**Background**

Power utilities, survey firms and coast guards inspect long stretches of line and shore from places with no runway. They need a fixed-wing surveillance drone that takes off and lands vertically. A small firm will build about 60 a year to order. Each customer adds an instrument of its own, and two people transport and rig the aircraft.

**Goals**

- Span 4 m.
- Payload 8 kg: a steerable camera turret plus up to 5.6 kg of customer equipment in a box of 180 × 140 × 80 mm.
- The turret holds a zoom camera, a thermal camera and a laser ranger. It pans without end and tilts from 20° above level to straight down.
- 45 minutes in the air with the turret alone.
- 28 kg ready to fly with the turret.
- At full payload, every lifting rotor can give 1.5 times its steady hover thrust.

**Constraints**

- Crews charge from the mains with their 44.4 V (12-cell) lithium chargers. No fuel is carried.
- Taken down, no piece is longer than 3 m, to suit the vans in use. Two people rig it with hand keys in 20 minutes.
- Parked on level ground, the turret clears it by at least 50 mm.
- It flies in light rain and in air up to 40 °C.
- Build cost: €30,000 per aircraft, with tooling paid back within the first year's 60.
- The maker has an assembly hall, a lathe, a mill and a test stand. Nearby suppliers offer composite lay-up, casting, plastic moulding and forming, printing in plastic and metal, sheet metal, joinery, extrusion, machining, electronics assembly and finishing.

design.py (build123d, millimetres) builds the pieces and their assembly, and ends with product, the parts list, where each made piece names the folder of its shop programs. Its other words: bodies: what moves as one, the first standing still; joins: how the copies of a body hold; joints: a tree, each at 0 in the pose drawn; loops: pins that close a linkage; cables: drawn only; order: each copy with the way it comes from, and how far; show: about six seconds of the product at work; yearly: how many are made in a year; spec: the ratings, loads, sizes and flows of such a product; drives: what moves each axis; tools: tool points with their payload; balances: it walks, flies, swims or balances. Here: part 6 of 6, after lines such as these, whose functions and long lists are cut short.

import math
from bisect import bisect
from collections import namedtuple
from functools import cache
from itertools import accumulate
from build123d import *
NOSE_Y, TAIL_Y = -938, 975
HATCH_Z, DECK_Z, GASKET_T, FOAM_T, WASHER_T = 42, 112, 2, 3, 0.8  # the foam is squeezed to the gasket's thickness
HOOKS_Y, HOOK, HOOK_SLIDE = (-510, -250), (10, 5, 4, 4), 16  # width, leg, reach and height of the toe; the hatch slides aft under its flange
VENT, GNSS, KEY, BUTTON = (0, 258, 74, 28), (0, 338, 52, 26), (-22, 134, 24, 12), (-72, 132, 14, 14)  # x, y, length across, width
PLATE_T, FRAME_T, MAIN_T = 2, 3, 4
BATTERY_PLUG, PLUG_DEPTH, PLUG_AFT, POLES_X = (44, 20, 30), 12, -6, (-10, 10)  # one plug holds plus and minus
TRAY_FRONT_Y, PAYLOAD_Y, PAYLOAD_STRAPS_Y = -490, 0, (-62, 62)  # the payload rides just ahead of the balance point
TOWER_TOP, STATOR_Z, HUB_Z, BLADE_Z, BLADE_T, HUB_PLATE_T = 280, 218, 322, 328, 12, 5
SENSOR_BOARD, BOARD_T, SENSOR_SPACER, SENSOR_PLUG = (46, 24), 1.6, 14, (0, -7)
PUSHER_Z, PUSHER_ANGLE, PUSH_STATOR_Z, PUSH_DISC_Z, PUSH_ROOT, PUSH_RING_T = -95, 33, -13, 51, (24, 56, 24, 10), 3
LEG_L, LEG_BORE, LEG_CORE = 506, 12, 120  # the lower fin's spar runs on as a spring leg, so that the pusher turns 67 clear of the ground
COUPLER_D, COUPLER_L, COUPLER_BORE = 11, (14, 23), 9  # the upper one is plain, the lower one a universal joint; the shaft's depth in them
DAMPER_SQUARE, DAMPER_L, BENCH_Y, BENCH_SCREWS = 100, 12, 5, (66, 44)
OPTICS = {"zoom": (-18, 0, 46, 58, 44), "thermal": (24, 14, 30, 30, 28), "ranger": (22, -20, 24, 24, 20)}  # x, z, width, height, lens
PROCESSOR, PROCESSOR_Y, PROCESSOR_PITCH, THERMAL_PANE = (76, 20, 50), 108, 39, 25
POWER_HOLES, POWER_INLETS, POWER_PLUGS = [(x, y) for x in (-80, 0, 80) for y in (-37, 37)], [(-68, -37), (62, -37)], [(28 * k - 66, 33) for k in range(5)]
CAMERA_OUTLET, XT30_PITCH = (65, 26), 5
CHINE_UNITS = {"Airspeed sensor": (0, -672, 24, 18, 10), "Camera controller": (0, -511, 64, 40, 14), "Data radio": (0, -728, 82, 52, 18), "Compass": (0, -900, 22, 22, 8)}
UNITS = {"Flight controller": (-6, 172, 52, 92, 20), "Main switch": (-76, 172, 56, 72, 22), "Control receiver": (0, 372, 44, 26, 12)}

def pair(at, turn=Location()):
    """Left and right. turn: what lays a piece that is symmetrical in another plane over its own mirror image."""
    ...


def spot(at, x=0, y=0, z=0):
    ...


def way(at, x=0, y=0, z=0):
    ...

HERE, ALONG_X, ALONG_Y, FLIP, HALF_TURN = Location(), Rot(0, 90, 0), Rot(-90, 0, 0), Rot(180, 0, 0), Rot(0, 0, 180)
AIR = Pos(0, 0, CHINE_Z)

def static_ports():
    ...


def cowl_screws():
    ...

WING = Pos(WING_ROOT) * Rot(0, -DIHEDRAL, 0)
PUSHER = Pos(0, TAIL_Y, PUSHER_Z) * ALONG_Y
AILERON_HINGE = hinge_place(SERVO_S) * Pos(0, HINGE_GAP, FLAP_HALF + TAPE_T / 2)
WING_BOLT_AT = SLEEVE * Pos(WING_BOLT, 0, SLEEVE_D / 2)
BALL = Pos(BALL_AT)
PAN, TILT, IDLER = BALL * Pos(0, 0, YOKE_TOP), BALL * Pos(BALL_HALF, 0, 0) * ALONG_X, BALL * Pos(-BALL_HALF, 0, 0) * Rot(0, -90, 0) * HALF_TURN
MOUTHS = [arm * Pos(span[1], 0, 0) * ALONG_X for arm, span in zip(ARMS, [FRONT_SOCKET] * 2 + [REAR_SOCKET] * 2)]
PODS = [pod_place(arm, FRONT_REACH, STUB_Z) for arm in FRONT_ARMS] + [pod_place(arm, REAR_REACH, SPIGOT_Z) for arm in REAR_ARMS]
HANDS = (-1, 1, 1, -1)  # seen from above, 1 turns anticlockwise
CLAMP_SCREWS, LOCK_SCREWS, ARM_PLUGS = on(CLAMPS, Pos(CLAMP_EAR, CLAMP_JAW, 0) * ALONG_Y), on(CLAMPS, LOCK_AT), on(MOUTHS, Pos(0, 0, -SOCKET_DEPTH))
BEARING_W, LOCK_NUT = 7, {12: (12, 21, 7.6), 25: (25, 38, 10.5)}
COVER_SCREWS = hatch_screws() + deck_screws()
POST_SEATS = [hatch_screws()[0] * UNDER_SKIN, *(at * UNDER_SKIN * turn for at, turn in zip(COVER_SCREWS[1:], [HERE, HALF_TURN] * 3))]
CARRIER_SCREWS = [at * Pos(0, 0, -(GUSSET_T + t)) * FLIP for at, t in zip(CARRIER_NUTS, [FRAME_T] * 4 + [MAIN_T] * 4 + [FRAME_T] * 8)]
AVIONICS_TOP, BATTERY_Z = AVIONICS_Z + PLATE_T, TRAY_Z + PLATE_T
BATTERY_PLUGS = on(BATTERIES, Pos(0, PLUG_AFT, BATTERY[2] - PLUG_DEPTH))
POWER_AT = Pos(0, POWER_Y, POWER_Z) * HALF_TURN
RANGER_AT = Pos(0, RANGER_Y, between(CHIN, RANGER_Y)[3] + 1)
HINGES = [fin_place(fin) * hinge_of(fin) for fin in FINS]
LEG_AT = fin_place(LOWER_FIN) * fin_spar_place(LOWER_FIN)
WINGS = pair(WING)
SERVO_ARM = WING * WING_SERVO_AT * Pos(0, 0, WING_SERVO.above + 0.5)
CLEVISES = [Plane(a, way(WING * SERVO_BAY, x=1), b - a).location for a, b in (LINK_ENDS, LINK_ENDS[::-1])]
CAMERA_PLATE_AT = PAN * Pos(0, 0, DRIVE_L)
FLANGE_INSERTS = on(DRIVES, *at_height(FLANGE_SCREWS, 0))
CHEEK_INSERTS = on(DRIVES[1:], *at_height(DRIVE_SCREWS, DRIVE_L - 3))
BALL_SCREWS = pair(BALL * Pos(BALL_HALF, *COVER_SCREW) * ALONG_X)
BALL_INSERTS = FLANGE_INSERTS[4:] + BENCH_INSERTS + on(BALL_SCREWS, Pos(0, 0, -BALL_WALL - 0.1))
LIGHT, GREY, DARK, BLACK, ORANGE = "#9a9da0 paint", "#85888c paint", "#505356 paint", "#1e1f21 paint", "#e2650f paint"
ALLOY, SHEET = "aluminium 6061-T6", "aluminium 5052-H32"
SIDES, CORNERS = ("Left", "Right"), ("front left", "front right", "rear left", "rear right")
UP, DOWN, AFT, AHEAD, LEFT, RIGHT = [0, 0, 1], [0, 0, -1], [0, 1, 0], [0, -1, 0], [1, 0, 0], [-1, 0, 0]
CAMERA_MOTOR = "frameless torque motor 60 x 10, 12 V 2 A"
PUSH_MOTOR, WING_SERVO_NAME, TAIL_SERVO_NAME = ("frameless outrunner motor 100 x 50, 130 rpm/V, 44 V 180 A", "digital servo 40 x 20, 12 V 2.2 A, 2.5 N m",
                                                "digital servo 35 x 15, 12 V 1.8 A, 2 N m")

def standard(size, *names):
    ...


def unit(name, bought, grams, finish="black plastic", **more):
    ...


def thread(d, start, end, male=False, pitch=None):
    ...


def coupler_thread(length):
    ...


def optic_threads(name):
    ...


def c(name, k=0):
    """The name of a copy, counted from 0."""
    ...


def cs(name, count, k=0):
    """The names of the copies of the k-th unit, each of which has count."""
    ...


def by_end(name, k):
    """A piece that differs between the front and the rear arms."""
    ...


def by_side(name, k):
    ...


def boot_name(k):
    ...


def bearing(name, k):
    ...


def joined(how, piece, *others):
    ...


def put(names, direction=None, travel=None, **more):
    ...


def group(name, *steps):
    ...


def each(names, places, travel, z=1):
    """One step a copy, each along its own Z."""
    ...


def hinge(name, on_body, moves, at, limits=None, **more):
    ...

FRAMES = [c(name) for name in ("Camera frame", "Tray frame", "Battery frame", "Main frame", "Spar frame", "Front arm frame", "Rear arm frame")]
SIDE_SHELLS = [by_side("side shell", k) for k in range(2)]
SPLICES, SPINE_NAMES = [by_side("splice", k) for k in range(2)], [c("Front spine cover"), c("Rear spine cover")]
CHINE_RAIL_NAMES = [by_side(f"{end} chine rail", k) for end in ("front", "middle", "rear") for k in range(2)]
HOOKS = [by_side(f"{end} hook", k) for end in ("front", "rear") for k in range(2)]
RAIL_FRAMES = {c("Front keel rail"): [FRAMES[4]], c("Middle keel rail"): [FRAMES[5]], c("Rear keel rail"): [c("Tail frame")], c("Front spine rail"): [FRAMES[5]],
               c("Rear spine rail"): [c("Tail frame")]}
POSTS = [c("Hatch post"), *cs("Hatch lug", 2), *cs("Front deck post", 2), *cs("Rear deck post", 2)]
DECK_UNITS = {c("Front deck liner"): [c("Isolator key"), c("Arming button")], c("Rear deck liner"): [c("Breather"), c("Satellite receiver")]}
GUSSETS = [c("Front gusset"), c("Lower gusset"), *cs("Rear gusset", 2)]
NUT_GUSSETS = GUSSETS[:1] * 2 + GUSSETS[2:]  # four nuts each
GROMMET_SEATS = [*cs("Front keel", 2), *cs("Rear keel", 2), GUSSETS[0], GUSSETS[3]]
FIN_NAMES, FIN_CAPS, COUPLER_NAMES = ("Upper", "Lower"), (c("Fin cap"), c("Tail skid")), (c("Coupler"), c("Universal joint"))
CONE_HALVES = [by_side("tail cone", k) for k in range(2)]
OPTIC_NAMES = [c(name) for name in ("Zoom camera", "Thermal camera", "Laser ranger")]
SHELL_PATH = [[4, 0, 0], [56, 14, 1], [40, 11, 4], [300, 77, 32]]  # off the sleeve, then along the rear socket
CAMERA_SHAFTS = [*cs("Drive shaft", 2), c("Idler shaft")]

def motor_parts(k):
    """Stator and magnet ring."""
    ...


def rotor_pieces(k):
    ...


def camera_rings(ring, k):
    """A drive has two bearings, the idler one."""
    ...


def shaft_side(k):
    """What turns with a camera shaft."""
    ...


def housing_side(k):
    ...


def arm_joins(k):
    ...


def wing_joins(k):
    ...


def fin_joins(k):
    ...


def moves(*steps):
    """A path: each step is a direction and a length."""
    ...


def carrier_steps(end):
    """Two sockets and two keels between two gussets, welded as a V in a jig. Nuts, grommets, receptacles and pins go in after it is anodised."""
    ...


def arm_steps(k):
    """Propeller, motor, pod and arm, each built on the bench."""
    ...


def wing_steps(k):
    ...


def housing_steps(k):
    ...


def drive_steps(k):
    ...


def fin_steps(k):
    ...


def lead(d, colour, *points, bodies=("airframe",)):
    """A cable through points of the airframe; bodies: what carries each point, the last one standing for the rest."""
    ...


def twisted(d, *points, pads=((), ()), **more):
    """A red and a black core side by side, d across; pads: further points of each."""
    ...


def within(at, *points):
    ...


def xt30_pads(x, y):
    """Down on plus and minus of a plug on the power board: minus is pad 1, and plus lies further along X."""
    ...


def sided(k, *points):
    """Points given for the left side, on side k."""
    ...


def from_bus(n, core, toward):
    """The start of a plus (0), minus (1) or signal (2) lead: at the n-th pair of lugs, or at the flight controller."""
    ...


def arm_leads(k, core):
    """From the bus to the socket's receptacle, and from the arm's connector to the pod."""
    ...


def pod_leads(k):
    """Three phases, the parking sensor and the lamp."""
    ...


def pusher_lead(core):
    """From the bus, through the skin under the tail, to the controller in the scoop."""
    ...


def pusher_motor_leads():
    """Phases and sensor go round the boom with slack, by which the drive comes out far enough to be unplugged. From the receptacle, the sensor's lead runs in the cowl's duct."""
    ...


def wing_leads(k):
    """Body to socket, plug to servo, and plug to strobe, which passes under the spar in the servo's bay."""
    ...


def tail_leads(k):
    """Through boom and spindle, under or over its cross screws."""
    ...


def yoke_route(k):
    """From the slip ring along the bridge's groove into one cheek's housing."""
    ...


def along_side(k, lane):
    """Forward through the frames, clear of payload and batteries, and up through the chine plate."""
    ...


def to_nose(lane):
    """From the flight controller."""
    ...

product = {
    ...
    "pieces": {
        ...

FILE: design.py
        **unit("Thermal pad", "adhesive thermal pad 54 x 26 x 0.5", 2, "grey rubber"), **unit("Bumper", "rubber bumper 36 x 6 with stem", 7, "black rubber", material="rubber"),
        **unit("Pod lamp", "LED position lamp 12 V 1 W, 8 mm", 4, "clear"), **unit("Strobe", "LED strobe 12 V 3 W, 8 mm", 4, "clear"),
        **unit("Battery", "lithium battery pack 12S 44.4 V 22 Ah 15C with protection, thermistor and a keyed socket", 4100, "#27303a plastic"),
        **unit("Battery plug", "keyed two-pole anti-spark plug, 10 mm contacts, 300 A", 32), **unit("Grommet", "rubber cable bush 34 x 30 x 4", 1, "black rubber", material="rubber EPDM"),
        **unit("Battery pad", "self-adhesive foam pad 170 x 100 x 3", 3, "black foam", material="foam"),
        **unit("Vent membrane", "self-adhesive watertight vent membrane 74 x 28", 0.5, "white fabric", material="fabric"),
        **unit("Battery strap", "hook-and-loop strap 25 mm with buckle", 14, "black fabric", material="fabric", flexible=True),
        **unit("Payload strap", "hook-and-loop strap 25 mm with buckle, drawn tight on the empty tray", 14, "black fabric", material="fabric", flexible=True),
        **unit("Main switch", "solid-state main switch 60 V 600 A with precharge, fuse, current sensor and two outlets fused at 15 A", 180),
        **unit("Flight controller", "flight controller 5 V 3 W with three inertial sensors and barometer", 80, "#d9731a plastic"),
        **unit("Data radio", "data and video radio 12 V 8 W with antennas", 95), **unit("Control receiver", "control receiver 5 V 0.3 W", 12),
        **unit("Satellite receiver", "satellite receiver with antenna 5 V 0.8 W", 25), **unit("Compass", "compass 5 V 0.1 W", 6), **unit("Airspeed sensor", "differential pressure sensor 5 V", 5),
        **unit("Pitot probe", "pitot probe 4 x 20", 2, "stainless steel"), **unit("Static port", "static port 4 x 10 with a flat head", 1, "stainless steel"), **unit("Rangefinder", "laser rangefinder 5 V 0.5 W", 15),
        **unit("Isolator key", "sealed key switch 60 V 1 A", 12), **unit("Arming button", "sealed arming and stop button 5 V", 6),
        **unit("Sealing washer", "EPDM washer 7 x 3.1 x 0.8", 0.1, "black rubber", material="rubber EPDM"), **unit("Cable lug", "ring terminal M4 for 6 mm2", 2, "tin", material="copper"),
        **unit("Main lug", "tubular cable lug M5 for 16 to 25 mm2", 8, "tin", material="copper"),
        **unit("Board spacer", "nylon spacer 6 x 3.2 x 6", 0.2, "white plastic", material="PA6"), **unit("Sensor spacer", "nylon spacer 6 x 3.2 x 14", 0.3, "white plastic", material="PA6"),
        **unit("Root socket", "blind-mate socket, 6 poles, 8 A", 5), **unit("Root plug", "blind-mate plug, 6 poles, 8 A", 5),
        **unit("Wing servo", WING_SERVO_NAME, 66),
        **unit("Wing servo output", WING_SERVO_NAME, 2, "steel", threads=[thread(3, (0, 0, 4.5), (0, 0, -2))]),
        **unit("Tail servo", TAIL_SERVO_NAME, 38), **unit("Tail servo output", TAIL_SERVO_NAME, 2, "steel"),
        **unit("Servo arm", "servo arm, 25 teeth, 30 mm", 3, "aluminium", material=ALLOY),
        **unit("Coupler", "servo coupler, 25 teeth to 5 mm shaft", 3, "aluminium", material=ALLOY, threads=coupler_thread(COUPLER_L[0])),
        **unit("Universal joint", "universal joint coupling 11 x 23, 25 teeth to 5 mm shaft, 3 N m", 11, "steel", material="stainless steel 304", threads=coupler_thread(COUPLER_L[1])),
        **unit("Clevis", "clevis M3", 3, "steel", material="mild steel S235", threads=[thread(3, (0, 0, 21), (0, 0, 11))]),
        **unit("Horn bush", "brass bush 3.5 x 2.05 x 2", 0.1, "brass", material="brass C360"),
        **unit("Hinge tape", "aramid hinge tape 24 x 0.3", 9, GREY, material="fabric", flexible=True),
        **unit("Shaft shim", "shim ring DIN 988 12 x 18 x 1", 1, "steel", material="mild steel S235"),
        **unit("Shaft nut", "slotted lock nut with nylon insert GUK M12 x 1", 10, "steel", threads=[thread(12, (0, 0, 0), (0, 0, LOCK_NUT[12][2]), pitch=1)]),
        **unit("Spindle nut", "slotted lock nut with nylon insert GUK M25 x 1.5", 40, "steel", threads=[thread(25, (0, 0, 0), (0, 0, LOCK_NUT[25][2]), pitch=1.5)]),
        **unit("Camera nut", "slotted nut KM4 M20 x 1", 19, "steel", threads=[thread(20, (0, 0, 0), (0, 0, 6), pitch=1)]),
        **unit("Camera stator", CAMERA_MOTOR, 95, "copper"), **unit("Camera rotor", CAMERA_MOTOR, 45, "steel"),
        **unit("Encoder ring", "absolute ring encoder 20 mm, scale", 10, "steel"), **unit("Encoder head", "absolute ring encoder 20 mm, read head 5 V", 8, "green"),
        **unit("Cable bush", "rubber cable bush 5 x 4 x 2", 0.1, "black rubber", material="rubber"),
        **unit("Slip ring", "capsule slip ring, 12 ways, 2 A", 8), **unit("Slip ring rotor", "capsule slip ring, 12 ways, 2 A", 2),
        **unit("Camera controller", "two-axis gimbal controller, 44 V in, with a 12 V 8 A converter", 55), **unit("Video processor", "video processor 12 V 10 W with inertial sensor", 110, "aluminium"),
        **unit("Zoom camera", "30x zoom camera block 12 V 4 W", 260, "#16241f plastic", threads=optic_threads("zoom")),
        **unit("Thermal camera", "thermal camera core 5 V 1 W with lens", 110, threads=optic_threads("thermal")),
        **unit("Laser ranger", "laser ranger 5 V 2 W", 60, threads=optic_threads("ranger")), **unit("Window", "coated optical window 88 x 3 with a 25 mm bore", 42, "clear", material="glass"),
        **unit("Thermal window", "hard-coated germanium window 25 x 3 for 8 to 14 um", 8, "#2e3338 plastic"),
        **unit("Damper", "rubber vibration mount 15 x 12, M4", 5, "black rubber", material="rubber",
               threads=[thread(4, (0, 0, 0), (0, 0, 5)), thread(4, (0, 0, DAMPER_L), (0, 0, DAMPER_L - 5))]),

        **standard("BEARING 6902", "Motor bearing outer", "Motor bearing inner"), **standard("BEARING 6805", "Pusher bearing outer", "Pusher bearing inner"),
        **standard("BEARING 6804", "Camera bearing outer", "Camera bearing inner"), **standard("INSERT M3x4", "Cover insert", "Cone insert", "Ball insert", "Yoke insert", "Servo insert", "Cowl insert", "Mount insert", "Sink insert"),
        **standard("INSERT M4x6", "Foot insert"), **standard("CLINCH M4", "Clinch nut"), **standard("MAGNET 6x3", "Sensor magnet"), **standard("ROD M3x30", "Pushrod"),
        **standard("ISO2338 4x58", "Key pin"), **standard("ISO2338 5x40", "Rudder pin"), **standard("ISO2338 2x6", "Clevis pin"), **standard("ISO2338 3x6", "Clocking pin"),
        **standard("ISO2338 5x26", "Knuckle pin"), **standard("ISO2338 5x40", "Mount pin"), **standard("ISO7040 M5", "Blade nut"), **standard("ISO7380 M4x10", "Lock screw"),
        **standard("ISO4032 M3", "Board nut"), **standard("ISO4026 M3x3", "Coupler screw"), **standard("ISO10642 M4x10", "Foot screw"), **standard("TAPPING 2.9x9.5", "Servo screw"),
        **standard("ISO7380 M3x6", "Cover screw", "Servo cover screw", "Arm screw", "Ball screw", "Bench screw", "Optic screw", "Sink screw"), **standard("ISO7380 M3x5", "Skirt screw", "Plate screw", "Cowl screw"),
        **standard("ISO7380 M3x8", "Flange screw", "Mount screw"), **standard("ISO7380 M4x6", "Lug screw", "Damper screw"), **standard("ISO7380 M4x8", "Carrier screw"), **standard("ISO7380 M5x8", "Main lug screw"),
        **standard("ISO7380 M5x30", "Blade screw"), **standard("ISO4762 M3x6", "Spinner screw"), **standard("ISO4762 M3x10", "Cap screw"), **standard("ISO4762 M3x14", "Board screw"),
        **standard("ISO4762 M3x20", "Sensor screw"), **standard("ISO4762 M3x25", "Processor screw"), **standard("ISO4762 M3x30", "Hub screw"), **standard("ISO4762 M3x35", "Cone screw"),
        **standard("ISO4762 M4x12", "Saddle screw"), **standard("ISO4762 M4x16", "Clamp screw"), **standard("ISO4762 M4x18", "Pusher blade screw"), **standard("ISO4762 M5x10", "Wing bolt"),
    },
    "bodies": {
        "airframe": [c("Main frame")],
        **{f"{name} rotor": rotor_pieces(k) for k, name in enumerate(CORNERS)},
        "pusher": [c("Pusher bell"), c("Pusher magnet ring"), *cs("Sensor magnet", 2, 2), *cs("Pusher bearing outer", 2), *cs("Pusher blade", 4), c("Blade ring"), *cs("Pusher blade screw", 8),
                   c("Spinner"), *cs("Spinner screw", 4)],
        **{f"{side.lower()} aileron": [by_side("aileron", k), c("Horn", k), c("Horn bush", k)] for k, side in enumerate(SIDES)},
        **{f"{side.lower()} servo arm": [c("Wing servo output", k), c("Servo arm", k), c("Arm screw", k)] for k, side in enumerate(SIDES)},
        **{f"{side.lower()} pushrod": [c("Pushrod", k), *cs("Clevis", 2, k), *cs("Clevis pin", 2, k)] for k, side in enumerate(SIDES)},
        **{f"{name.lower()} rudder": [c(f"{name} rudder"), c("Rudder shaft", k), c("Rudder pin", k), COUPLER_NAMES[k], c("Coupler screw", k), c("Tail servo output", k)] for k, name in enumerate(FIN_NAMES)},
        "yoke": [c("Yoke"), *cs("Yoke insert", 12), *shaft_side(0), c("Slip ring rotor"), *housing_side(1), *housing_side(2), *cs("Side cap", 2), *cs("Cap screw", 8)],
        "ball": [c("Ball"), c("Ball cover"), c("Bezel"), c("Window"), c("Thermal window"), c("Heat cap"), *cs("Ball insert", 14), *cs("Ball screw", 2), c("Optical bench"), *cs("Bench screw", 4), *OPTIC_NAMES,
                 *cs("Optic screw", 6), c("Video processor"), *cs("Processor screw", 2), *shaft_side(1), *shaft_side(2)],
    },
    # Glue is epoxy on the structure, retaining compound on the motors and their bearings, and foam tape under the boxed units
    # Screws in metal, the key pins and the camera's nuts are set with threadlocker, which is not listed
    "joins": [
        *(join for name in cs("Longeron", 2) for join in joined("glue", name, *FRAMES)), *joined("glue", c("Battery tray"), *FRAMES[1:5]), *joined("glue", c("Avionics plate"), *FRAMES[4:6]),
        *(join for name in cs("Keel tube", 2) for join in joined("glue", name, *FRAMES[1:5], GUSSETS[0])), *joined("glue", GUSSETS[0], *FRAMES[2:4]), *joined("glue", c("Battery tray"), *cs("Cleat", 3)),
        *(join for name in CHINE_RAIL_NAMES for join in joined("glue", name, c("Chine plate"), c("Belly shell"), c("Nose shell"))),
        *(join for name in cs("Avionics beam", 2) for join in joined("glue", name, c("Avionics plate"), *FRAMES[4:6])),
        *(join for rail, frames in RAIL_FRAMES.items() for join in joined("glue", rail, *SIDE_SHELLS, *frames)), *joined("glue", c("Tail boom"), FRAMES[6], c("Tail frame")),
        *(join for splice, shell in zip(SPLICES, SIDE_SHELLS) for join in joined("glue", splice, shell, c("Belly shell"), c("Nose shell"), c("Main frame"))),
        *(join for name in SPINE_NAMES for join in joined("glue", name, *SIDE_SHELLS)),
        *joined("glue", c("Chine plate"), *FRAMES[:4], *cs("Camera beam", 2), *map(c, CHINE_UNITS)), *joined("glue", c("Belly shell"), *FRAMES[:3], c("Chin fairing"), *cs("Static port", 2)),
        *joined("glue", c("Nose tip"), c("Belly shell"), c("Nose shell"), c("Pitot probe")), *joined("glue", c("Chin fairing"), c("Rangefinder")),
        *joined("glue", c("Nose shell"), c("Hatch gasket"), POSTS[0]), *joined("glue", c("Main frame"), c("Arch gasket"), *POSTS[1:3]),
        *(join for name in SIDE_SHELLS for join in joined("glue", name, *FRAMES[3:], c("Tail frame"), c("Deck sill"))),
        *joined("glue", c("Deck sill"), c("Spar frame"), c("Deck gasket"), *POSTS[3:]), *([post, c("Cover insert", k), "press"] for k, post in enumerate(POSTS)),
        *(join for liner, units in DECK_UNITS.items() for join in joined("glue", liner, c("Deck"), *units)), *joined("glue", c("Rear deck liner"), c("Vent membrane")),
        *joined("glue", c("Hatch"), c("Hatch liner"), *HOOKS), *([seat, c("Grommet", k), "glue"] for k, seat in enumerate(GROMMET_SEATS)),
        *joined("glue", c("Avionics plate"), *map(c, UNITS), c("Bus holder"), *cs("Board nut", 6)), *joined("glue", c("Bus holder"), *cs("Bus bar", 2)),
        *([c("Battery", k), c("Battery plug", k), "press"] for k in range(2)), *joined("glue", c("Battery"), c("Battery pad")),
        # The straps are threaded through the tray's slots and buckled over the packs
        *(join for name in cs("Battery strap", 2) for join in joined("tie", name, *cs("Battery", 2)) + joined("glue", name, c("Battery tray"))),
        *joined("glue", c("Battery tray"), *cs("Payload strap", 2)),
        *([NUT_GUSSETS[n // 4], c("Clinch nut", n), "press"] for n in range(16)), *(join for k in range(4) for join in arm_joins(k)),
        *joined("glue", c("Scoop"), *SIDE_SHELLS), *joined("press", c("Scoop"), *cs("Sink insert", 4)),
        *joined("glue", c("Pusher thermal pad"), c("Pusher sink"), c("Pusher controller")), *joined("press", c("Pusher receptacle"), c("Pusher connector")),
        *joined("press", c("Pusher cowl"), *cs("Cowl insert", 8), *cs("Mount insert", 6)), *joined("press", c("Pusher mount"), c("Mount pin")), *joined("press", c("Knuckle"), c("Knuckle pin")),
        *joined("glue", c("Lower fin spar"), c("Leg core")), *joined("press", c("Lower fin spar"), c("Leg foot")),
        *joined("glue", c("Pusher mount"), c("Spindle"), c("Pusher stator"), c("Pusher receptacle")), *joined("glue", c("Pusher cowl"), c("Index sensor")),
        *joined("glue", c("Pusher bell"), c("Pusher magnet ring"), *cs("Sensor magnet", 2, 2)),
        *(join for how in ("press", "glue") for join in joined(how, c("Pusher bell"), *cs("Pusher bearing outer", 2))), *joined("press", CONE_HALVES[1], *cs("Cone insert", 6)),
        *(join for k in range(2) for join in fin_joins(k) + wing_joins(k)),
        *joined("press", c("Ball"), *cs("Ball insert", 14)), *joined("press", c("Yoke"), *cs("Yoke insert", 12)), *joined("glue", c("Bezel"), c("Ball cover"), c("Window")),
        *joined("glue", c("Window"), c("Thermal window")), *joined("glue", c("Ball"), c("Heat cap")),
        *(join for k in range(3) for join in joined("press", c("Drive housing", k), *camera_rings("outer", k)) + joined("glue", c("Drive housing", k), c("Cable bush", k))),
        *(join for k in range(2) for join in joined("glue", c("Drive housing", k), c("Camera stator", k), c("Encoder head", k))),
        *joined("glue", c("Camera plate"), c("Slip ring")), *joined("glue", CAMERA_SHAFTS[0], c("Slip ring rotor")),
    ],
    "joints": [
        *(hinge(f"{name} rotor", "airframe", f"{name} rotor", PODS[k] * Pos(0, 0, TOWER_TOP)) for k, name in enumerate(CORNERS)),
        hinge("pusher", "airframe", "pusher", PUSHER * Pos(0, 0, PUSH_DISC_Z)),
        *(hinge(f"{side} aileron", "airframe", f"{side} aileron", at, [-20, 20], flexes=c("Hinge tape", k)) for k, (side, at) in enumerate(zip(("left", "right"), pair(WING * AILERON_HINGE * ALONG_X)))),
        *(hinge(f"{side} servo", "airframe", f"{side} servo arm", at, [-20, 20]) for side, at in zip(("left", "right"), pair(SERVO_ARM))),
        *(hinge(f"{side} pushrod", f"{side} servo arm", f"{side} pushrod", at, [-20, 20]) for side, at in zip(("left", "right"), pair(CLEVISES[0] * ALONG_X))),
        *(hinge(f"{name} rudder", "airframe", f"{name} rudder", at, [-25, 25]) for name, at in zip(("upper", "lower"), HINGES)),
        hinge("camera pan", "airframe", "yoke", PAN), hinge("camera tilt", "yoke", "ball", TILT, [-25, 110]),
    ],
    "loops": [{"between": [f"{side} pushrod", f"{side} aileron"], "at": spot(AIR * at), "axis": way(at, z=1)} for side, at in zip(("left", "right"), pair(CLEVISES[1] * ALONG_X))],
    "drives": [
        # With the full payload, hover asks 3.9 N m of a front rotor and 2.7 of a rear one for a minute or two; 6.5 N m gives 180 N each.
        *({"joint": f"{name} rotor", "by": motor_parts(k), "rated": 4.3 if k < 2 else 3.5, "peak": 6.5, "speed": 36000} for k, name in enumerate(CORNERS)),
        # Cruise at 25 m/s, 1.2 times the stall, meets 94 N of drag, most of it from arms and pods: 7.7 N m at 4,150 rpm, for which the motor needs 105 A and 34 V.
        # The scoop's air takes 6 W/K from the stator: it runs 42 K over the air in cruise and 77 at rated torque. The controller's sink has 0.66 K/W.
        {"joint": "pusher", "by": [c("Pusher stator"), c("Pusher magnet ring")], "rated": 10.5, "peak": 13, "speed": 34000},
        *({"joint": f"{side} servo", "by": [c("Wing servo", k), c("Wing servo output", k)], "rated": 1.5, "peak": 2.5, "speed": 400} for k, side in enumerate(("left", "right"))),
        *({"joint": f"{name} rudder", "by": [c("Tail servo", k), c("Tail servo output", k)], "rated": 1, "peak": 2, "speed": 400} for k, name in enumerate(("upper", "lower"))),
        *({"joint": joint, "by": [c("Camera stator", k), c("Camera rotor", k)], "rated": 0.5, "peak": 0.8, "speed": 100} for k, joint in enumerate(("camera pan", "camera tilt"))),
    ],
    "tools": [{"on": c("Battery tray"), "at": spot(AIR, 0, PAYLOAD_Y, BATTERY_Z), "payload_kg": 5.6}],  # 8 kg less the camera
    "balances": True,
    # Rails
    #   44.4 V: two packs, 150 A in hover and 560 A for seconds -> a keyed 300 A plug each, 25 mm2 -> main switch of 600 A (fuse, precharge) -> two 25 mm2 a pole -> bus bars
    #   44.4 V: bus bars -> four lift controllers of 100 A (10 AWG, a connector at each arm's root), and the pusher's of 200 A (16 mm2; its phases pass a connector on the drive)
    #   44.4 V: two outlets of the main switch, fused at 15 A -> the power board's two inlets, of which one is enough. The key opens all; the stop button only the bus bars
    #   44.4 V: power board, 3 A fuse -> camera controller, 2 A, which makes its own 12 V
    #   5 V A and B, 3 A each, a fuse to each converter: power board -> flight controller -> satellite receiver, compass, control receiver, airspeed sensor, rangefinder
    #   12 V A and B, 5 A each for 4 A at stall, likewise: power board -> flight controller's servo rails -> one wing servo and one tail servo each
    #   12 V C, 3 A, likewise: power board -> flight controller's harness -> data radio, strobes
    # Loads
    #   lift motors, parking sensors, pod lamps: the speed controller in each pod, on CAN through its arm
    #   pusher motor, index sensor: the controller in the scoop, on CAN through the skin
    #   wing servos, strobes: flight controller, through the root plugs; tail servos: through boom and spindle
    #   pan motor and encoder: camera controller; tilt motor, encoder and video processor: the same, through the slip ring
    "cables": [
        *(lead(9, colour, *within(at, (pole, BATTERY_PLUG[1] / 2, 21), (pole, 60, 22)), (0.6 * x, -200, 56), (x, 30, 24), (x, 100, -3), (x, 136, -3))
          for at, xs in zip(BATTERY_PLUGS, ((-70, -58), (-94, -82))) for pole, x, colour in zip(POLES_X, xs, ("red", "black"))),
        *(lead(9, "red", (-66, y + 14, 8), (-62, y + 12, 26), (-30, y + 8, 46), (4, y + 4, 32), (26, y, 9), *from_bus(n, 0, 1)[:1]) for n, y in ((2, 164), (3, 178))),
        *(lead(9, "black", (-88, y + 14, 8), (-84, y + 12, 30), (-46, y + 8, 58), (100, y + 2, 56), (140, y, 30), (131, y, 5), *from_bus(n, 1, 1)[:1]) for n, y in ((2, 164), (3, 178))),
        *(cable for k in range(4) for core in range(3) for cable in arm_leads(k, core)), *(cable for k in range(4) for cable in pod_leads(k)),
        *(pusher_lead(core) for core in range(3)), *pusher_motor_leads(),
        *(core for (x, y), start in zip(POWER_INLETS, (-62, -90))
          for core in twisted(5, (start, 208, -3), (start, 222, 2), (start, 250, 30), *within(POWER_AT, (0.8 * x, y + 20, 40), (x + 2.5, y + 3, 26)), pads=xt30_pads(x, y))),
        *(lead(4, "grey", *within(POWER_AT, (x, y, BOARD_T), (x, y + 2, 16)), (-0.5 * x - 8, 242, 24), (14 - 10 * k, 216, 18), (14 - 10 * k, 210, 6)) for k, (x, y) in enumerate(POWER_PLUGS)),
        lead(4, "grey", (-28, 126, -4), (-30, 108, 6), (-52, 70, 36), *sided(1, *to_nose(7)[3:]), (-70, -528, 16), (-40, -561, 27), (-32, -639, 27), (-28, -684, 14), (-28, -702, 10)),
        lead(2.5, "grey", (0, 366, -2), (2, 352, 26), (14, 240, 36), (10, 200, 6)),
        lead(3, "grey", (*GNSS[:2], DECK_Z), (*GNSS[:2], 96), (0, 220, 46), (0, 196, 6)),
        lead(2.5, "grey", (*KEY[:2], DECK_Z), (*KEY[:2], 90), (-56, 142, 30), (-56, 142, 8)), lead(2.5, "grey", (*BUTTON[:2], DECK_Z), (*BUTTON[:2], 90), (-76, 142, 8)),
        lead(2.5, "grey", (-48, 196, -4), (-32, 196, -4)),
        lead(5, "grey", *to_nose(0), (80, -512, 9), (32, -504, 8)), lead(2.5, "grey", *to_nose(6), (70, -528, 16), (34, -561, 27), (20, -639, 27), (8, -660, 20), (6, -668, 11)),
        lead(2.5, "grey", (0, -676, 11), (0, -686, 23), (0, -756, 24), (0, -800, 12), (0, -870, 6), (0, -889, 5)),
        *twisted(4, (-32, -504, 8), (-80, -512, 9), *along_side(1, 0)[::-1], (-128, 114, 4), (-122, 160, 14), (-104, 244, 34), *within(POWER_AT, (CAMERA_OUTLET[0] + 6, CAMERA_OUTLET[1] + 4, 28)),
                 pads=xt30_pads(*CAMERA_OUTLET)),
        lead(2.5, "grey", *to_nose(11)[:-3], (117, -390, -88), (108, -396, -116), (60, -394, -127), (12, -390, -133), (2, -386, -156), *within(RANGER_AT, (0, 0, 34))),
        # Hoses from the pitot probe, and from the two static ports by a tee
        lead(4, "clear", (0, NOSE_Y, -2), (0, -926, -5), (4, -890, -6), (40, -800, -2), (50, -764, 8), (52, -700, 8), (30, -678, 6), (12, -676, 6)),
        *(lead(4, "clear", *within(at, (0, 0, -10), (0, 0, -24)), (-30, -800, -14)) for at in static_ports()),
        lead(4, "clear", (-30, -800, -14), (-50, -764, 8), (-52, -700, 8), (-30, -678, 6), (-12, -676, 6)),
        *(cable for k in range(2) for cable in wing_leads(k) + tail_leads(k)),
        lead(4, "grey", (0, -531, 8), (0, -544, 16), (0, -561, 27), (0, -586, 20), (0, -599, 2), *within(CAMERA_PLATE_AT, (0, 0, PLATE_T + 2.5))),
        *twisted(3, (-32, -522, 8), (-56, -521, 8), (-76, -525, -4), (-84, -556, -18), (-74, -596, -26), *within(PAN, (-46, 0, 38.5), (-27, 0, 38.5))),
        *twisted(3, *yoke_route(0), bodies=["yoke"]),
        *twisted(3, *yoke_route(1), *within(IDLER, (-14, 0, 43), (-2, 0, 39), (0, 0, 24), (0, 0, -8)), *within(BALL, (-56, 16, 0), (-20, 56, 14), (-12, PROCESSOR_Y - PROCESSOR[1], 16)),
                 bodies=["yoke"] * 13 + ["ball"]),
        *(core for x, z, *_ in OPTICS.values() for core in twisted(3, *within(BALL, (x, BENCH_Y, z), (x, 30, z), (0.7 * x, PROCESSOR_Y - PROCESSOR[1], 0.7 * z)), bodies=["ball"])),
    ],
    "order": [
        *carrier_steps(0), *carrier_steps(1), *(step for k in range(4) for step in arm_steps(k)), *(step for k in range(2) for step in wing_steps(k)),
        *(group(f"{side} shoulder", put(by_side("shoulder", k)), put(c("Shoulder rib", k), way(WINGS[k], x=2 * k - 1), 140), put(c("Root socket", k), way(WINGS[k], x=1 - 2 * k), 20),
                put(by_side("shoulder tail", k), AFT, 40)) for k, side in enumerate(SIDES)),
        group("avionics", put(c("Avionics plate")), put(cs("Avionics beam", 2), DOWN, 10), put([*map(c, UNITS), c("Bus holder"), *cs("Board spacer", 6)], UP, 30), put([*cs("Bus bar", 2), c("Power board")], UP, 30),
              put(cs("Board nut", 6), DOWN, 20), put([*cs("Cable lug", 8), *cs("Main lug", 6), *cs("Board screw", 6)], UP, 30), put([*cs("Lug screw", 8), *cs("Main lug screw", 6)], UP, 30)),
        group("nose", put(c("Chine plate")), *(put(name, (LEFT, RIGHT)[n % 2], 20) for n, name in enumerate(CHINE_RAIL_NAMES)), put([*cs("Camera beam", 2), *map(c, CHINE_UNITS)], UP, 30), put(c("Nose shell"), UP, 60), put(c("Nose tip"), DOWN, 60),
              put(c("Pitot probe"), AHEAD, 30), put(c("Belly shell"), DOWN, 180), *each(cs("Static port", 2), static_ports(), 15)),
        group("deck", put(c("Deck")), put(list(DECK_UNITS), DOWN, 40), put([name for units in DECK_UNITS.values() for name in units], UP, 40), put(c("Vent membrane"), DOWN, 20)),
        group("hatch", put(c("Hatch")), put([c("Hatch liner"), *HOOKS], DOWN, 110)), group("padded battery", put(c("Battery")), put(c("Battery pad"), RIGHT, 10)),
        group("pusher rotor", put(c("Pusher bell")), put(c("Pusher magnet ring"), AHEAD, 60), put(cs("Sensor magnet", 2, 2), AFT, 10), put(bearing("Pusher", 0), AHEAD, 75),
              put(c("Long spacer"), AFT, 40), put(bearing("Pusher", 1), AFT, 10)),
        group("cowl", put(c("Pusher cowl")), *each(cs("Cowl insert", 8), cowl_screws(), 10), put(cs("Mount insert", 6), AFT, 80), put(c("Index sensor"), AFT, 20)),
        group("pusher controller", put(c("Pusher sink")), put(c("Pusher thermal pad"), UP, 10), put(c("Pusher controller"), UP, 10)), group("scoop", put(c("Scoop")), put(cs("Sink insert", 4), DOWN, 10)),
        group("pusher drive", put(c("Pusher mount")), put(c("Spindle"), AHEAD, 210), put(c("Mount pin"), LEFT, 80), put("@cowl", AHEAD, 170), put(cs("Mount screw", 6), AFT, 200),
              put(c("Pusher stator"), AFT, 200), put(c("Pusher receptacle"), AHEAD, 100), put(c("Pusher connector"), AHEAD, 100),
              put(c("Short spacer", 0), AFT, 140), put("@pusher rotor", AFT, 200), put(c("Short spacer", 1), AFT, 90), put(c("Spindle nut"), AFT, 90), put(cs("Pusher blade", 4), AFT, 130), put(c("Blade ring"), AFT, 120),
              put(cs("Pusher blade screw", 8), AFT, 120), put(c("Spinner"), AFT, 130), put(cs("Spinner screw", 4), AFT, 120)),
        *(group(f"{name} servo", put([c("Tail servo", k), c("Tail servo output", k)]), put(COUPLER_NAMES[k], way(HINGES[k], z=1), 10),
                put(c("Rudder shaft", k), way(HINGES[k], z=1), 15), put(c("Coupler screw", k), LEFT, 10)) for k, name in enumerate(FIN_NAMES)),
        group("tail", put(CONE_HALVES[1]), put(cs("Cone insert", 6), RIGHT, 60), put([f"@{name} servo" for name in FIN_NAMES], LEFT, 30)),
        group("leg", put(c("Lower fin spar")), put(c("Leg core"), way(LEG_AT, z=-1), LEG_CORE + 10)),
        *(housing_steps(k) for k in range(3)),
        group("bench", put(c("Optical bench")), put(OPTIC_NAMES, AHEAD, 10), put(cs("Optic screw", 6), AFT, 10)),
        group("ball front", put(c("Ball cover")), put(c("Bezel"), AHEAD, 20), put(c("Window"), AFT, 50), put(c("Thermal window"), AFT, 50)),
        group("camera ball", put(c("Ball")), *each(cs("Ball insert", 14), BALL_INSERTS, 8), put(c("Heat cap"), AFT, 20), put(c("Video processor"), AHEAD, 190), put(cs("Processor screw", 2), AHEAD, 190),
              put("@bench", AHEAD, 90), put(cs("Bench screw", 4), AHEAD, 90), put("@ball front", AHEAD, 60), *each(cs("Ball screw", 2), BALL_SCREWS, 10)),
        group("camera", put(c("Yoke")), *each(cs("Yoke insert", 12), FLANGE_INSERTS[:4] + CHEEK_INSERTS, 8), put("@camera ball", DOWN, 240), *drive_steps(1), *drive_steps(2), *drive_steps(0),
              put(c("Camera plate"), UP, 10), put(cs("Plate screw", 4), UP, 10), put([c("Slip ring"), c("Slip ring rotor")], UP, 25), put(cs("Damper", 4), UP, 10),
              put(cs("Damper screw", 4), DOWN, 10)),

        put(c("Main frame")), put(cs("Longeron", 2), AHEAD, 700), put(c("Battery frame"), AHEAD, 360), put("@front carrier", DOWN, 80), *each(cs("Carrier screw", 8), CARRIER_SCREWS, 15),
        put(cs("Keel tube", 2), AHEAD, 600), put(c("Tray frame"), AHEAD, 110), put(c("Battery tray"), AHEAD, 620), put(cs("Cleat", 3), UP, 20), put(c("Camera frame"), AHEAD, 50),
        put(c("Spar frame"), AFT, 560), put("@avionics", AFT, 560), put(c("Front arm frame"), AFT, 140), put("@rear carrier", AFT, 200), put(c("Rear arm frame"), AFT, 20),
        *each(cs("Carrier screw", 8, 1), CARRIER_SCREWS[8:], 15), put(c("Tail boom"), AFT, 30), put(c("Tail frame"), AFT, 80),
        *(put(rail, DOWN if "keel" in rail else UP, 40) for rail in RAIL_FRAMES), put(SPLICES[0], LEFT, 40), put(SPLICES[1], RIGHT, 40),
        put(c("Wing sleeve"), AHEAD, 30), put(cs("Saddle", 2), AHEAD, 45), put(cs("Saddle screw", 4), AFT, 20), put("@nose", AHEAD, 510), put(c("Deck sill"), UP, 40),
        put(SIDE_SHELLS[0], path=SHELL_PATH), put(SIDE_SHELLS[1], path=[[-x, y, z] for x, y, z in SHELL_PATH]), put(SPINE_NAMES, UP, 20),
        *(put(f"@{side} shoulder", way(WINGS[k], x=1 - 2 * k), 130) for k, side in enumerate(SIDES)),
        *each([boot_name(k) for k in range(4)], MOUTHS, 300), put(c("Chin fairing"), DOWN, 60), put(c("Rangefinder"), DOWN, 45),
        put("@scoop", DOWN, 60), put("@pusher controller", DOWN, 40), put(cs("Sink screw", 4), DOWN, 30),
        put([POSTS[0], *POSTS[3:], c("Deck gasket"), c("Hatch gasket")], UP, 150), put(POSTS[1:3], UP, 100), put(c("Arch gasket"), UP, 100), *each(cs("Cover insert", 7), POST_SEATS, 10),
        put("@pusher drive", AFT, 120), *each(cs("Cowl screw", 8), cowl_screws(), 10), put(c("Knuckle"), AFT, 50), put(c("Knuckle pin"), LEFT, 35),
        put("@tail", RIGHT, 60), put(CONE_HALVES[0], LEFT, 60), put(cs("Cone screw", 6), LEFT, 80), *fin_steps(0), *fin_steps(1),

        *each([by_end("clamp", k) for k in range(4)], MOUTHS, 45), *each([f"@{name} arm" for name in CORNERS], MOUTHS, 150), *each(cs("Lock screw", 4), LOCK_SCREWS, 15),
        *each(cs("Clamp screw", 4), CLAMP_SCREWS, 25),
        *(put(f"@{side} wing", way(WINGS[k], x=1 - 2 * k), 210) for k, side in enumerate(SIDES)), *each(cs("Wing bolt", 2), pair(WING_BOLT_AT), 60),
        put("@camera", DOWN, 200), put(cs("Damper screw", 4, 1), UP, 60), put("@padded battery", UP, 260), put(c("Battery", 1), UP, 260),
        put([*cs("Battery strap", 2), *cs("Payload strap", 2)], in_place="threaded"),
        put(cs("Battery plug", 2), UP, 40), put("@deck", UP, 40), put("@hatch", path=moves((AHEAD, HOOK_SLIDE), (UP, 120))),
        *each(cs("Sealing washer", 7), COVER_SCREWS, 10), *each(cs("Cover screw", 7), COVER_SCREWS, 10),
    ],
    "show": [
        {"light": True, "move": {"left servo": 20, "right servo": -20, "upper rudder": 25, "lower rudder": -25}, "seconds": 0.8},
        {"move": {"left servo": -20, "right servo": 20, "upper rudder": -25, "lower rudder": 25}, "seconds": 0.8},
        {"move": {**{f"{name} rotor": 1080 * HANDS[k] for k, name in enumerate(CORNERS)}, "left servo": 0, "right servo": 0, "upper rudder": 0, "lower rudder": 0, "camera tilt": 90},
         "seconds": 1.6, "steady": True},
        {"move": {**{f"{name} rotor": 1800 * HANDS[k] for k, name in enumerate(CORNERS)}, "pusher": -720, "camera pan": -80, "camera tilt": 35}, "seconds": 1.4, "steady": True},
        {"move": {"pusher": -1800, "camera pan": 70, "camera tilt": 10}, "seconds": 1.6, "steady": True},
    ],
    # The balance point lies 30 to 36 behind the seam, loaded or not, and the neutral point 50 to 80.
    "spec": {"size": [4000, None, None], "grams": 28000, "volts": 44.4},
}
